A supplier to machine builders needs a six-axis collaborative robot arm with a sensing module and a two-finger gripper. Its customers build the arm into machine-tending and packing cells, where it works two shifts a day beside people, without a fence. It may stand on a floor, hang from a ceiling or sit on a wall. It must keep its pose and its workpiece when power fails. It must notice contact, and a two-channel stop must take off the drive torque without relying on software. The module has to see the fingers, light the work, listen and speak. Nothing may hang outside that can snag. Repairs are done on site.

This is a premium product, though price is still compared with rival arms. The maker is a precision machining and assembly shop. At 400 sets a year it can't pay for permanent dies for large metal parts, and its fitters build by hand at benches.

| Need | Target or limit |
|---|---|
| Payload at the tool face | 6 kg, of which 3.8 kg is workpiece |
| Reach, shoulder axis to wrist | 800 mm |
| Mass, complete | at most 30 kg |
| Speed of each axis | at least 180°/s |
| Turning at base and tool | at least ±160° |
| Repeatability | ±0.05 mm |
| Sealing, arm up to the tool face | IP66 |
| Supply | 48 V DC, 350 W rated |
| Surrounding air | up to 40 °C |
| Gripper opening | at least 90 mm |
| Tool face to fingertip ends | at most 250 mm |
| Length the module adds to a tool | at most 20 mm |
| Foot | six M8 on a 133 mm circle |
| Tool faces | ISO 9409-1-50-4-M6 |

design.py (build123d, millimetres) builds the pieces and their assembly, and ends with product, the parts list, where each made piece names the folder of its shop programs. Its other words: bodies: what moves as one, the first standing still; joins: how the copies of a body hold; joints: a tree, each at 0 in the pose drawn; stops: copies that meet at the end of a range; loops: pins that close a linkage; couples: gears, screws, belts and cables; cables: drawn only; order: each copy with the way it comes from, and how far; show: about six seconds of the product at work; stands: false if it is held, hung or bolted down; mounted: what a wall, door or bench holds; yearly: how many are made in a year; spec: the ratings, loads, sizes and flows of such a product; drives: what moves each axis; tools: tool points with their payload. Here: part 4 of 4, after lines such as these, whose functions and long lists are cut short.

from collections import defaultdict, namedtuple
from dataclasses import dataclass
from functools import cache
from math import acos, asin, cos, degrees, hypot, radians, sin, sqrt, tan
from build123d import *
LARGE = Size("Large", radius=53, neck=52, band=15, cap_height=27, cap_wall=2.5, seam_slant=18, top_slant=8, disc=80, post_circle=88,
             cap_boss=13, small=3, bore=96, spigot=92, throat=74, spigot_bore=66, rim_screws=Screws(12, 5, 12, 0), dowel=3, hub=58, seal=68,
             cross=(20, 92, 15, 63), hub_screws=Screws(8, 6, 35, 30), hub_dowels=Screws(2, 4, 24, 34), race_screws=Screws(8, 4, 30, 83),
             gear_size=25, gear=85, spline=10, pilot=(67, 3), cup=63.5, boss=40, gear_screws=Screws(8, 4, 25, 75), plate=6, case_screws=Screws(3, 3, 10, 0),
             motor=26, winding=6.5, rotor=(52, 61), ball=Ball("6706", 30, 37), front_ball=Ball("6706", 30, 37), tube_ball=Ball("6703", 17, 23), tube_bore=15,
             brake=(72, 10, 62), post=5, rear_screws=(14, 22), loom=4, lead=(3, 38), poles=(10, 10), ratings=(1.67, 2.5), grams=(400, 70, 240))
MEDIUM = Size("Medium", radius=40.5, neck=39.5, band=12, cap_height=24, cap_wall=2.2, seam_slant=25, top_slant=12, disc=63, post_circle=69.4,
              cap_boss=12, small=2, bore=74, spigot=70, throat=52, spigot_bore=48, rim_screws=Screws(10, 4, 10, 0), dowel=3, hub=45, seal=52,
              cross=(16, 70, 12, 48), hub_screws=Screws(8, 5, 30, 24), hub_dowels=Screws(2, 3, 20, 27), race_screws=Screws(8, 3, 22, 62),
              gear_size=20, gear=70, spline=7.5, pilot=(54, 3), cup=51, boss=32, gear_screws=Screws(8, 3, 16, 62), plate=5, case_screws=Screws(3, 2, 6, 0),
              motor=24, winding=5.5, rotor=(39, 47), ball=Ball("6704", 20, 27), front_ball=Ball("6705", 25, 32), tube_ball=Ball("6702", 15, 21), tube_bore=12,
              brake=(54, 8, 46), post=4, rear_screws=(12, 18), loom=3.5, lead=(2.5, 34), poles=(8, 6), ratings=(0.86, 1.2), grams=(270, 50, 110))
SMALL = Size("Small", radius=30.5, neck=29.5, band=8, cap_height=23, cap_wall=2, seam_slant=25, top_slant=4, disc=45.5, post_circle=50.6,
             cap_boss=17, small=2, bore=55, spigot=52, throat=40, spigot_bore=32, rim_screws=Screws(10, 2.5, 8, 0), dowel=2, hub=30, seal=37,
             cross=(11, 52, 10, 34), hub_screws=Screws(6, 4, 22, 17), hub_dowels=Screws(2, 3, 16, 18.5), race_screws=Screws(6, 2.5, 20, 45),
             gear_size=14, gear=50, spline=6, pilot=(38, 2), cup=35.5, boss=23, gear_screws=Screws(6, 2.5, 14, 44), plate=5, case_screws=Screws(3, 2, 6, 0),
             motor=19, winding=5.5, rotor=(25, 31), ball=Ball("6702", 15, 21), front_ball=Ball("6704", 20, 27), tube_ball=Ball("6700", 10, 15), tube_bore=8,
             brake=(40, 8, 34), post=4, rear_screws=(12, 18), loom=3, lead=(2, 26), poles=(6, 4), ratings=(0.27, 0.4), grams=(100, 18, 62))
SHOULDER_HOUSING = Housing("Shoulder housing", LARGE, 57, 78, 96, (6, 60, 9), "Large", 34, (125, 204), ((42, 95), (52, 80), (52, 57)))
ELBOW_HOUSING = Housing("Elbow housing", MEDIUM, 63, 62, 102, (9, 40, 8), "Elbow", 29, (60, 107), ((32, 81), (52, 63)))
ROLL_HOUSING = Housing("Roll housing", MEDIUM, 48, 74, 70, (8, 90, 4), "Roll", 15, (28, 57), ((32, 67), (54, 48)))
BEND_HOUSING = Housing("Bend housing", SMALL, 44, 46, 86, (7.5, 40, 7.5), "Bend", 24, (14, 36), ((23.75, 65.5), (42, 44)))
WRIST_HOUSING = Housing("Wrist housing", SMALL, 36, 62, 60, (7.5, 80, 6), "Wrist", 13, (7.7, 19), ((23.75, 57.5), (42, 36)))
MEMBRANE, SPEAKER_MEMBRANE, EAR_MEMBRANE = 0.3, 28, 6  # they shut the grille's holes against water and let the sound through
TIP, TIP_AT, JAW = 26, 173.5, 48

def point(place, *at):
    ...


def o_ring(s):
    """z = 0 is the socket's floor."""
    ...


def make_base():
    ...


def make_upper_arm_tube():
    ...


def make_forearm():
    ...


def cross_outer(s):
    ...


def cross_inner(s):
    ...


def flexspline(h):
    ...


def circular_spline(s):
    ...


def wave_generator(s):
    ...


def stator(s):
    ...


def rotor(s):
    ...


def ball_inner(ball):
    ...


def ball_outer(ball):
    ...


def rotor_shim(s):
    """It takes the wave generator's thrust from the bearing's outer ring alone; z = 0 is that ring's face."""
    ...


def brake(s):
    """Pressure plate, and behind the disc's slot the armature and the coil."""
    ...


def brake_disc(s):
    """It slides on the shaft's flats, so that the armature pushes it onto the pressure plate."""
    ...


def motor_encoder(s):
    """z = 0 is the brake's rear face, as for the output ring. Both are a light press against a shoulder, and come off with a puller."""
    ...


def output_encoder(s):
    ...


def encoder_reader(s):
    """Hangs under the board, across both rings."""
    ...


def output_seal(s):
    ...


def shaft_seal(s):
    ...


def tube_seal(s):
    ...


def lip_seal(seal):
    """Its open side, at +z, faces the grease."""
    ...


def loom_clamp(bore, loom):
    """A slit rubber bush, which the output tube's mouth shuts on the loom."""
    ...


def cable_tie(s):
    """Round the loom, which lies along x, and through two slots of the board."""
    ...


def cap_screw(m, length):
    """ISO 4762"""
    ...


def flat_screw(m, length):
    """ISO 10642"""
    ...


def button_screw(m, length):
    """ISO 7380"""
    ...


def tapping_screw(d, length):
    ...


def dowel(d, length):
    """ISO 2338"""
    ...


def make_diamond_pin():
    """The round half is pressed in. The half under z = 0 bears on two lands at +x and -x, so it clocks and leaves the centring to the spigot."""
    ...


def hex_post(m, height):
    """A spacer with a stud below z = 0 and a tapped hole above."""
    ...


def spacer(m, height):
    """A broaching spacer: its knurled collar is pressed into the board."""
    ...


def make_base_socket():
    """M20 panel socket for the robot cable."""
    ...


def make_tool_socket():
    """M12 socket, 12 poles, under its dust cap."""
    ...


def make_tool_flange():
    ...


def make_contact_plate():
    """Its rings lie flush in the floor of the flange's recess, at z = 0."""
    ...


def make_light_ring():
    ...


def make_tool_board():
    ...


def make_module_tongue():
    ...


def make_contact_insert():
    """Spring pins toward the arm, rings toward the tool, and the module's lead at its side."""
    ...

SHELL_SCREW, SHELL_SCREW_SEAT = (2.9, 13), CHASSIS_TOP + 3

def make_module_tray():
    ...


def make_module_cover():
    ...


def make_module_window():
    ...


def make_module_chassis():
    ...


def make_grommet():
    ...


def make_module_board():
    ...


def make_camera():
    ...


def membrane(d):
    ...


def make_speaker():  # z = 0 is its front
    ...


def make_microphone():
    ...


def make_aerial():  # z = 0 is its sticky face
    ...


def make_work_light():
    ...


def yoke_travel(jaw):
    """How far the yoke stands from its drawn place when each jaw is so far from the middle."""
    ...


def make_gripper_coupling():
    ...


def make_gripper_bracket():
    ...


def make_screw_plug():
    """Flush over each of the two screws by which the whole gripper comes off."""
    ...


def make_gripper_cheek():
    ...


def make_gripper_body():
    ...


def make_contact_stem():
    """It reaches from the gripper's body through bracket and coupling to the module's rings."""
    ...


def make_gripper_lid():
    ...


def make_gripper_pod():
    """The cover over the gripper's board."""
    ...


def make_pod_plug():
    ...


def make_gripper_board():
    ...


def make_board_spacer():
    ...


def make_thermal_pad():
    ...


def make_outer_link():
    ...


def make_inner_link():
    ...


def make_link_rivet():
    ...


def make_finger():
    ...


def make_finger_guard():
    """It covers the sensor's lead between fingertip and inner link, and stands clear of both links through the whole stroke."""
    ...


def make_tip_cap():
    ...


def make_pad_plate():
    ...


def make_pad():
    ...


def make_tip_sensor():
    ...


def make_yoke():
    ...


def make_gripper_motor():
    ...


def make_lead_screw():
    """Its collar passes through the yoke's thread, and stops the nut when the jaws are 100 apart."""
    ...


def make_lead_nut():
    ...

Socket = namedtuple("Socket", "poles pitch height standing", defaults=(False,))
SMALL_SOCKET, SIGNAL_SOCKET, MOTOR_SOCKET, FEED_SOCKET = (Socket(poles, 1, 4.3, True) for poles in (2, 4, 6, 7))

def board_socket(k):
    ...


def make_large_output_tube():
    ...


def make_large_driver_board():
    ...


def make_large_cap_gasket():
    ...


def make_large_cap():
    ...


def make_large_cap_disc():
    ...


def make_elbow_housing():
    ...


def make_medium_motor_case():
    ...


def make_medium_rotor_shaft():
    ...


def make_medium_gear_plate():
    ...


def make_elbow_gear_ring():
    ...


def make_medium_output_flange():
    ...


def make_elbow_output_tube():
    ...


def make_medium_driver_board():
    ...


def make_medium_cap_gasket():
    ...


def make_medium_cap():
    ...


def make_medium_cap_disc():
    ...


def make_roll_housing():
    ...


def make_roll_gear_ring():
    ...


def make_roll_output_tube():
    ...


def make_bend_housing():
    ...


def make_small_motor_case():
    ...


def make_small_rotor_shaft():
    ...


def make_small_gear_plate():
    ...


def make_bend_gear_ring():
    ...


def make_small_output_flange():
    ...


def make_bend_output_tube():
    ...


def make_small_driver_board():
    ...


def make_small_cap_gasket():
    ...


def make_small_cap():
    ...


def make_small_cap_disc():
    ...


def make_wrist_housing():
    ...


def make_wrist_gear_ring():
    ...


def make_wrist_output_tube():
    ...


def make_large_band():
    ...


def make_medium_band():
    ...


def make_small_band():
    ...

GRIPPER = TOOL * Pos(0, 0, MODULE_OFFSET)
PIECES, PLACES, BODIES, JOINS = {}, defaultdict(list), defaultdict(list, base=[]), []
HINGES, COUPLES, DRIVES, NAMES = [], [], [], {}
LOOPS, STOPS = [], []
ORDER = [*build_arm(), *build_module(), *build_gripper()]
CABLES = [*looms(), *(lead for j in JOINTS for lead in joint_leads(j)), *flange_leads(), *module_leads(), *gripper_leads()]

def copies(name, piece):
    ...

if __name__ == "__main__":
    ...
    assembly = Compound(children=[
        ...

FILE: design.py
        *copies("Large output tube", make_large_output_tube()),  # Large output tube
        *copies("Large driver board", make_large_driver_board()),  # Large driver board
        *copies("Large cap gasket", make_large_cap_gasket()),  # Large cap gasket
        *copies("Large cap", make_large_cap()),  # Large cap
        *copies("Large cap disc", make_large_cap_disc()),  # Large cap disc
        *copies("Elbow housing", make_elbow_housing()),  # Elbow housing
        *copies("Medium motor case", make_medium_motor_case()),  # Medium motor case
        *copies("Medium rotor shaft", make_medium_rotor_shaft()),  # Medium rotor shaft
        *copies("Medium gear plate", make_medium_gear_plate()),  # Medium gear plate
        *copies("Elbow gear ring", make_elbow_gear_ring()),  # Elbow gear ring
        *copies("Medium output flange", make_medium_output_flange()),  # Medium output flange
        *copies("Elbow output tube", make_elbow_output_tube()),  # Elbow output tube
        *copies("Medium driver board", make_medium_driver_board()),  # Medium driver board
        *copies("Medium cap gasket", make_medium_cap_gasket()),  # Medium cap gasket
        *copies("Medium cap", make_medium_cap()),  # Medium cap
        *copies("Medium cap disc", make_medium_cap_disc()),  # Medium cap disc
        *copies("Roll housing", make_roll_housing()),  # Roll housing
        *copies("Roll gear ring", make_roll_gear_ring()),  # Roll gear ring
        *copies("Roll output tube", make_roll_output_tube()),  # Roll output tube
        *copies("Bend housing", make_bend_housing()),  # Bend housing
        *copies("Small motor case", make_small_motor_case()),  # Small motor case
        *copies("Small rotor shaft", make_small_rotor_shaft()),  # Small rotor shaft
        *copies("Small gear plate", make_small_gear_plate()),  # Small gear plate
        *copies("Bend gear ring", make_bend_gear_ring()),  # Bend gear ring
        *copies("Small output flange", make_small_output_flange()),  # Small output flange
        *copies("Bend output tube", make_bend_output_tube()),  # Bend output tube
        *copies("Small driver board", make_small_driver_board()),  # Small driver board
        *copies("Small cap gasket", make_small_cap_gasket()),  # Small cap gasket
        *copies("Small cap", make_small_cap()),  # Small cap
        *copies("Small cap disc", make_small_cap_disc()),  # Small cap disc
        *copies("Wrist housing", make_wrist_housing()),  # Wrist housing
        *copies("Wrist gear ring", make_wrist_gear_ring()),  # Wrist gear ring
        *copies("Wrist output tube", make_wrist_output_tube()),  # Wrist output tube
        *copies("Base", make_base()),  # Base
        *copies("Large band", make_large_band()),  # Large band
        *copies("Upper arm tube", make_upper_arm_tube()),  # Upper arm tube
        *copies("Medium band", make_medium_band()),  # Medium band
        *copies("Forearm", make_forearm()),  # Forearm
        *copies("Small band", make_small_band()),  # Small band
        *copies("Tool flange", make_tool_flange()),  # Tool flange
        *copies("Light ring", make_light_ring()),  # Light ring
        *copies("Tool board", make_tool_board()),  # Tool board
        *copies("Module tongue", make_module_tongue()),  # Module tongue
        *copies("Module chassis", make_module_chassis()),  # Module chassis
        *copies("Module tray", make_module_tray()),  # Module tray
        *copies("Module cover", make_module_cover()),  # Module cover
        *copies("Module window", make_module_window()),  # Module window
        *copies("Module board", make_module_board()),  # Module board
        *copies("Gripper coupling", make_gripper_coupling()),  # Gripper coupling
        *copies("Gripper bracket", make_gripper_bracket()),  # Gripper bracket
        *copies("Gripper body", make_gripper_body()),  # Gripper body
        *copies("Gripper lid", make_gripper_lid()),  # Gripper lid
        *copies("Gripper pod", make_gripper_pod()),  # Gripper pod
        *copies("Yoke", make_yoke()),  # Yoke
        *copies("Outer link", make_outer_link()),  # Outer link
        *copies("Inner link", make_inner_link()),  # Inner link
        *copies("Finger guard", make_finger_guard()),  # Finger guard
        *copies("Finger", make_finger()),  # Finger
        *copies("Tip cap", make_tip_cap()),  # Tip cap
        *copies("Pad plate", make_pad_plate()),  # Pad plate
        *copies("Pad", make_pad()),  # Pad
        *copies("Gripper cheek", make_gripper_cheek()),  # Gripper cheek
        *copies("Gripper board", make_gripper_board()),  # Gripper board
        *copies("Large stator", stator(LARGE)),  # Large stator
        *copies("Large rotor", rotor(LARGE)),  # Large rotor
        *copies("Large ball bearing outer ring", ball_outer(LARGE.ball)),  # Large ball bearing outer ring
        *copies("Large ball bearing inner ring", ball_inner(LARGE.ball)),  # Large ball bearing inner ring
        *copies("Ball bearing 6703 outer ring", ball_outer(LARGE.tube_ball)),  # Ball bearing 6703 outer ring
        *copies("Ball bearing 6703 inner ring", ball_inner(LARGE.tube_ball)),  # Ball bearing 6703 inner ring
        *copies("Large rotor shim", rotor_shim(LARGE)),  # Large rotor shim
        *copies("Large rotor seal", lip_seal(shaft_seal(LARGE))),  # Large rotor seal
        *copies("Large tube seal", lip_seal(tube_seal(LARGE))),  # Large tube seal
        *copies("Large wave generator", wave_generator(LARGE)),  # Large wave generator
        *copies("Large circular spline", circular_spline(LARGE)),  # Large circular spline
        *copies("Large flexspline", flexspline(SHOULDER_HOUSING)),  # Large flexspline
        *copies("Large output bearing outer ring", cross_outer(LARGE)),  # Large output bearing outer ring
        *copies("Large output bearing inner ring", cross_inner(LARGE)),  # Large output bearing inner ring
        *copies("Large brake", brake(LARGE)),  # Large brake
        *copies("Large brake disc", brake_disc(LARGE)),  # Large brake disc
        *copies("Large motor encoder ring", motor_encoder(LARGE)),  # Large motor encoder ring
        *copies("Large output encoder ring", output_encoder(LARGE)),  # Large output encoder ring
        *copies("Large lip seal", lip_seal(output_seal(LARGE))),  # Large lip seal
        *copies("Loom clamp 15 x 4", loom_clamp(15, 4)),  # Loom clamp 15 x 4
        *copies("Large loom tie", cable_tie(LARGE)),  # Large loom tie
        *copies("Large encoder reader", encoder_reader(LARGE)),  # Large encoder reader
        *copies("Large O-ring", o_ring(LARGE)),  # Large O-ring
        *copies("Lying socket 10 x 2 x 4.6", board_socket(Socket(10, 2, 4.6))),  # Lying socket 10 x 2 x 4.6
        *copies("Lying socket 10 x 2 x 3.6", board_socket(Socket(10, 2, 3.6))),  # Lying socket 10 x 2 x 3.6
        *copies("Lying socket 2 x 1 x 2.9", board_socket(Socket(2, 1, 2.9))),  # Lying socket 2 x 1 x 2.9
        *copies("Medium stator", stator(MEDIUM)),  # Medium stator
        *copies("Medium rotor", rotor(MEDIUM)),  # Medium rotor
        *copies("Ball bearing 6705 outer ring", ball_outer(MEDIUM.front_ball)),  # Ball bearing 6705 outer ring
        *copies("Ball bearing 6705 inner ring", ball_inner(MEDIUM.front_ball)),  # Ball bearing 6705 inner ring
        *copies("Medium ball bearing outer ring", ball_outer(MEDIUM.ball)),  # Medium ball bearing outer ring
        *copies("Medium ball bearing inner ring", ball_inner(MEDIUM.ball)),  # Medium ball bearing inner ring
        *copies("Small ball bearing outer ring", ball_outer(SMALL.ball)),  # Small ball bearing outer ring
        *copies("Small ball bearing inner ring", ball_inner(SMALL.ball)),  # Small ball bearing inner ring
        *copies("Medium rotor shim", rotor_shim(MEDIUM)),  # Medium rotor shim
        *copies("Medium rotor seal", lip_seal(shaft_seal(MEDIUM))),  # Medium rotor seal
        *copies("Medium tube seal", lip_seal(tube_seal(MEDIUM))),  # Medium tube seal
        *copies("Elbow wave generator", wave_generator(MEDIUM)),  # Elbow wave generator
        *copies("Elbow circular spline", circular_spline(MEDIUM)),  # Elbow circular spline
        *copies("Elbow flexspline", flexspline(ELBOW_HOUSING)),  # Elbow flexspline
        *copies("Medium output bearing outer ring", cross_outer(MEDIUM)),  # Medium output bearing outer ring
        *copies("Medium output bearing inner ring", cross_inner(MEDIUM)),  # Medium output bearing inner ring
        *copies("Medium brake", brake(MEDIUM)),  # Medium brake
        *copies("Medium brake disc", brake_disc(MEDIUM)),  # Medium brake disc
        *copies("Medium motor encoder ring", motor_encoder(MEDIUM)),  # Medium motor encoder ring
        *copies("Medium output encoder ring", output_encoder(MEDIUM)),  # Medium output encoder ring
        *copies("Medium lip seal", lip_seal(output_seal(MEDIUM))),  # Medium lip seal
        *copies("Loom clamp 12 x 3.5", loom_clamp(12, 3.5)),  # Loom clamp 12 x 3.5
        *copies("Medium loom tie", cable_tie(MEDIUM)),  # Medium loom tie
        *copies("Medium encoder reader", encoder_reader(MEDIUM)),  # Medium encoder reader
        *copies("Medium O-ring", o_ring(MEDIUM)),  # Medium O-ring
        *copies("Lying socket 8 x 2 x 4.1", board_socket(Socket(8, 2, 4.1))),  # Lying socket 8 x 2 x 4.1
        *copies("Lying socket 6 x 2 x 3.1", board_socket(Socket(6, 2, 3.1))),  # Lying socket 6 x 2 x 3.1
        *copies("Roll wave generator", wave_generator(MEDIUM)),  # Roll wave generator
        *copies("Roll circular spline", circular_spline(MEDIUM)),  # Roll circular spline
        *copies("Roll flexspline", flexspline(ROLL_HOUSING)),  # Roll flexspline
        *copies("Loom clamp 12 x 3", loom_clamp(12, 3)),  # Loom clamp 12 x 3
        *copies("Small stator", stator(SMALL)),  # Small stator
        *copies("Small rotor", rotor(SMALL)),  # Small rotor
        *copies("Ball bearing 6700 outer ring", ball_outer(SMALL.tube_ball)),  # Ball bearing 6700 outer ring
        *copies("Ball bearing 6700 inner ring", ball_inner(SMALL.tube_ball)),  # Ball bearing 6700 inner ring
        *copies("Small rotor shim", rotor_shim(SMALL)),  # Small rotor shim
        *copies("Small rotor seal", lip_seal(shaft_seal(SMALL))),  # Small rotor seal
        *copies("Small tube seal", lip_seal(tube_seal(SMALL))),  # Small tube seal
        *copies("Bend wave generator", wave_generator(SMALL)),  # Bend wave generator
        *copies("Bend circular spline", circular_spline(SMALL)),  # Bend circular spline
        *copies("Bend flexspline", flexspline(BEND_HOUSING)),  # Bend flexspline
        *copies("Small output bearing outer ring", cross_outer(SMALL)),  # Small output bearing outer ring
        *copies("Small output bearing inner ring", cross_inner(SMALL)),  # Small output bearing inner ring
        *copies("Small brake", brake(SMALL)),  # Small brake
        *copies("Small brake disc", brake_disc(SMALL)),  # Small brake disc
        *copies("Small motor encoder ring", motor_encoder(SMALL)),  # Small motor encoder ring
        *copies("Small output encoder ring", output_encoder(SMALL)),  # Small output encoder ring
        *copies("Small lip seal", lip_seal(output_seal(SMALL))),  # Small lip seal
        *copies("Loom clamp 8 x 3", loom_clamp(8, 3)),  # Loom clamp 8 x 3
        *copies("Small loom tie", cable_tie(SMALL)),  # Small loom tie
        *copies("Small encoder reader", encoder_reader(SMALL)),  # Small encoder reader
        *copies("Small O-ring", o_ring(SMALL)),  # Small O-ring
        *copies("Lying socket 6 x 2 x 3.6", board_socket(Socket(6, 2, 3.6))),  # Lying socket 6 x 2 x 3.6
        *copies("Lying socket 4 x 2 x 2.6", board_socket(Socket(4, 2, 2.6))),  # Lying socket 4 x 2 x 2.6
        *copies("Wrist wave generator", wave_generator(SMALL)),  # Wrist wave generator
        *copies("Wrist circular spline", circular_spline(SMALL)),  # Wrist circular spline
        *copies("Wrist flexspline", flexspline(WRIST_HOUSING)),  # Wrist flexspline
        *copies("Base socket", make_base_socket()),  # Base socket
        *copies("Tool socket", make_tool_socket()),  # Tool socket
        *copies("Contact plate", make_contact_plate()),  # Contact plate
        *copies("Lying socket 4 x 2 x 3.6", board_socket(Socket(4, 2, 3.6))),  # Lying socket 4 x 2 x 3.6
        *copies("Lying socket 4 x 1.5 x 2.6", board_socket(Socket(4, 1.5, 2.6))),  # Lying socket 4 x 1.5 x 2.6
        *copies("Lying socket 6 x 1 x 2.9", board_socket(Socket(6, 1, 2.9))),  # Lying socket 6 x 1 x 2.9
        *copies("Camera", make_camera()),  # Camera
        *copies("Work light", make_work_light()),  # Work light
        *copies("Speaker", make_speaker()),  # Speaker
        *copies("Microphone", make_microphone()),  # Microphone
        *copies("Speaker membrane", membrane(SPEAKER_MEMBRANE)),  # Speaker membrane
        *copies("Microphone membrane", membrane(EAR_MEMBRANE)),  # Microphone membrane
        *copies("Aerial", make_aerial()),  # Aerial
        *copies("Contact insert", make_contact_insert()),  # Contact insert
        *copies("Grommet", make_grommet()),  # Grommet
        *copies("Standing socket 4 x 1 x 4.3", board_socket(Socket(4, 1, 4.3, True))),  # Standing socket 4 x 1 x 4.3
        *copies("Standing socket 2 x 1 x 4.3", board_socket(Socket(2, 1, 4.3, True))),  # Standing socket 2 x 1 x 4.3
        *copies("Screw plug", make_screw_plug()),  # Screw plug
        *copies("Gripper motor", make_gripper_motor()),  # Gripper motor
        *copies("Lead screw", make_lead_screw()),  # Lead screw
        *copies("Lead nut", make_lead_nut()),  # Lead nut
        *copies("Link rivet", make_link_rivet()),  # Link rivet
        *copies("Fingertip sensor", make_tip_sensor()),  # Fingertip sensor
        *copies("Board spacer", make_board_spacer()),  # Board spacer
        *copies("Pod plug", make_pod_plug()),  # Pod plug
        *copies("Contact stem", make_contact_stem()),  # Contact stem
        *copies("Standing socket 6 x 1 x 4.3", board_socket(MOTOR_SOCKET)),  # Standing socket 6 x 1 x 4.3
        *copies("Standing socket 7 x 1 x 4.3", board_socket(FEED_SOCKET)),  # Standing socket 7 x 1 x 4.3
        *copies("Thermal pad", make_thermal_pad()),  # Thermal pad
        *copies("Dowel 3x24", dowel(3, 24)),  # Dowel 3x24
        *copies("Dowel 4x24", dowel(4, 24)),  # Dowel 4x24
        *copies("Countersunk screw M3x10", flat_screw(3, 10)),  # Countersunk screw M3x10
        *copies("Cap screw M4x25", cap_screw(4, 25)),  # Cap screw M4x25
        *copies("Cap screw M3x14", cap_screw(3, 14)),  # Cap screw M3x14
        *copies("Post M3x16", hex_post(3, 16)),  # Post M3x16
        *copies("Countersunk screw M4x30", flat_screw(4, 30)),  # Countersunk screw M4x30
        *copies("Dowel 3x8", dowel(3, 8)),  # Dowel 3x8
        *copies("Cap screw M6x35", cap_screw(6, 35)),  # Cap screw M6x35
        *copies("Spacer M3x5", spacer(3, 5)),  # Spacer M3x5
        *copies("Cap screw M3x22", cap_screw(3, 22)),  # Cap screw M3x22
        *copies("Sealing screw M3x6", cap_screw(3, 6)),  # Sealing screw M3x6
        *copies("Dowel 3x20", dowel(3, 20)),  # Dowel 3x20
        *copies("Countersunk screw M2x6", flat_screw(2, 6)),  # Countersunk screw M2x6
        *copies("Cap screw M3x16", cap_screw(3, 16)),  # Cap screw M3x16
        *copies("Cap screw M2x12", cap_screw(2, 12)),  # Cap screw M2x12
        *copies("Post M2x32", hex_post(2, 32)),  # Post M2x32
        *copies("Countersunk screw M3x22", flat_screw(3, 22)),  # Countersunk screw M3x22
        *copies("Cap screw M5x30", cap_screw(5, 30)),  # Cap screw M5x30
        *copies("Spacer M2x4", spacer(2, 4)),  # Spacer M2x4
        *copies("Cap screw M2x18", cap_screw(2, 18)),  # Cap screw M2x18
        *copies("Sealing screw M2x6", cap_screw(2, 6)),  # Sealing screw M2x6
        *copies("Post M2x14", hex_post(2, 14)),  # Post M2x14
        *copies("Dowel 2x16", dowel(2, 16)),  # Dowel 2x16
        *copies("Dowel 3x16", dowel(3, 16)),  # Dowel 3x16
        *copies("Cap screw M2.5x14", cap_screw(2.5, 14)),  # Cap screw M2.5x14
        *copies("Post M2x33", hex_post(2, 33)),  # Post M2x33
        *copies("Countersunk screw M2.5x20", flat_screw(2.5, 20)),  # Countersunk screw M2.5x20
        *copies("Dowel 2x8", dowel(2, 8)),  # Dowel 2x8
        *copies("Cap screw M4x22", cap_screw(4, 22)),  # Cap screw M4x22
        *copies("Post M2x18", hex_post(2, 18)),  # Post M2x18
        *copies("Countersunk screw M5x12", flat_screw(5, 12)),  # Countersunk screw M5x12
        *copies("Countersunk screw M4x10", flat_screw(4, 10)),  # Countersunk screw M4x10
        *copies("Countersunk screw M2.5x8", flat_screw(2.5, 8)),  # Countersunk screw M2.5x8
        *copies("Cap screw M2x6", cap_screw(2, 6)),  # Cap screw M2x6
        *copies("Cap screw M2x8", cap_screw(2, 8)),  # Cap screw M2x8
        *copies("Cap screw M3x8", cap_screw(3, 8)),  # Cap screw M3x8
        *copies("Countersunk screw M4x12", flat_screw(4, 12)),  # Countersunk screw M4x12
        *copies("Shell screw", tapping_screw(*SHELL_SCREW)),  # Shell screw
        *copies("Diamond pin", make_diamond_pin()),  # Diamond pin
        *copies("Cap screw M6x20", cap_screw(6, 20)),  # Cap screw M6x20
        *copies("Spacer M2x3", spacer(2, 3)),  # Spacer M2x3
        *copies("Button screw M6x20", button_screw(6, 20)),  # Button screw M6x20
        *copies("Cap screw M5x16", cap_screw(5, 16)),  # Cap screw M5x16
        *copies("Dowel 3x22", dowel(3, 22)),  # Dowel 3x22
        *copies("Dowel 4x22", dowel(4, 22)),  # Dowel 4x22
        *copies("Dowel 4x28", dowel(4, 28)),  # Dowel 4x28
        *copies("Countersunk screw M6x12", flat_screw(6, 12)),  # Countersunk screw M6x12
        *copies("Countersunk screw M2.5x6", flat_screw(2.5, 6)),  # Countersunk screw M2.5x6
        *copies("Cap screw M3x6", cap_screw(3, 6)),  # Cap screw M3x6
    ])

product = {
    "name": "Six-axis collaborative arm with sensor module and gripper",
    "yearly": 400,
    "pieces": PIECES,
    "bodies": BODIES,
    "joins": JOINS,
    "joints": HINGES,
    "loops": LOOPS,
    "stops": STOPS,
    "couples": COUPLES,
    "drives": DRIVES,
    "tools": [{"on": "Gripper body-1", "at": point(GRIPPER, 0, 0, TIP_AT), "payload_kg": 3.8}],  # 6 kg at the flange, less module and gripper
    "cables": CABLES,
    "order": ORDER,
    "stands": False,
    "mounted": ["Base-1"],
    "show": [{"move": {"J1": -35, "J2": 12, "J3": 25, "J5": -14, "grip": yoke_travel(30)}, "seconds": 1.2},
             {"move": {"grip": yoke_travel(8)}, "seconds": 1},
             {"move": {"J1": 60, "J2": -35, "J3": -5, "J4": 70, "J5": 20, "J6": 90}, "seconds": 1.4},
             {"move": {"J1": 150, "J2": 10, "J3": 25, "J4": -5, "J5": -10, "J6": -90}, "seconds": 1.4},
             {"move": {"grip": yoke_travel(20)}, "seconds": 0.6},
             {"move": {"J1": 0, "J2": 0, "J3": 0, "J4": 0, "J5": 0, "J6": 0, "grip": 0}, "seconds": 1.6}],
    "spec": {"grams": 26200,  # arm 24 kg, module 1.2 kg, gripper 1 kg
             "volts": 48, "watts": 350,
             "ip": 66,  # the arm, up to its tool flange; module and gripper are open to water
             "mates": [["Tool flange-1", "PCD 50"], ["Base-1", "PCD 133"]]},
}
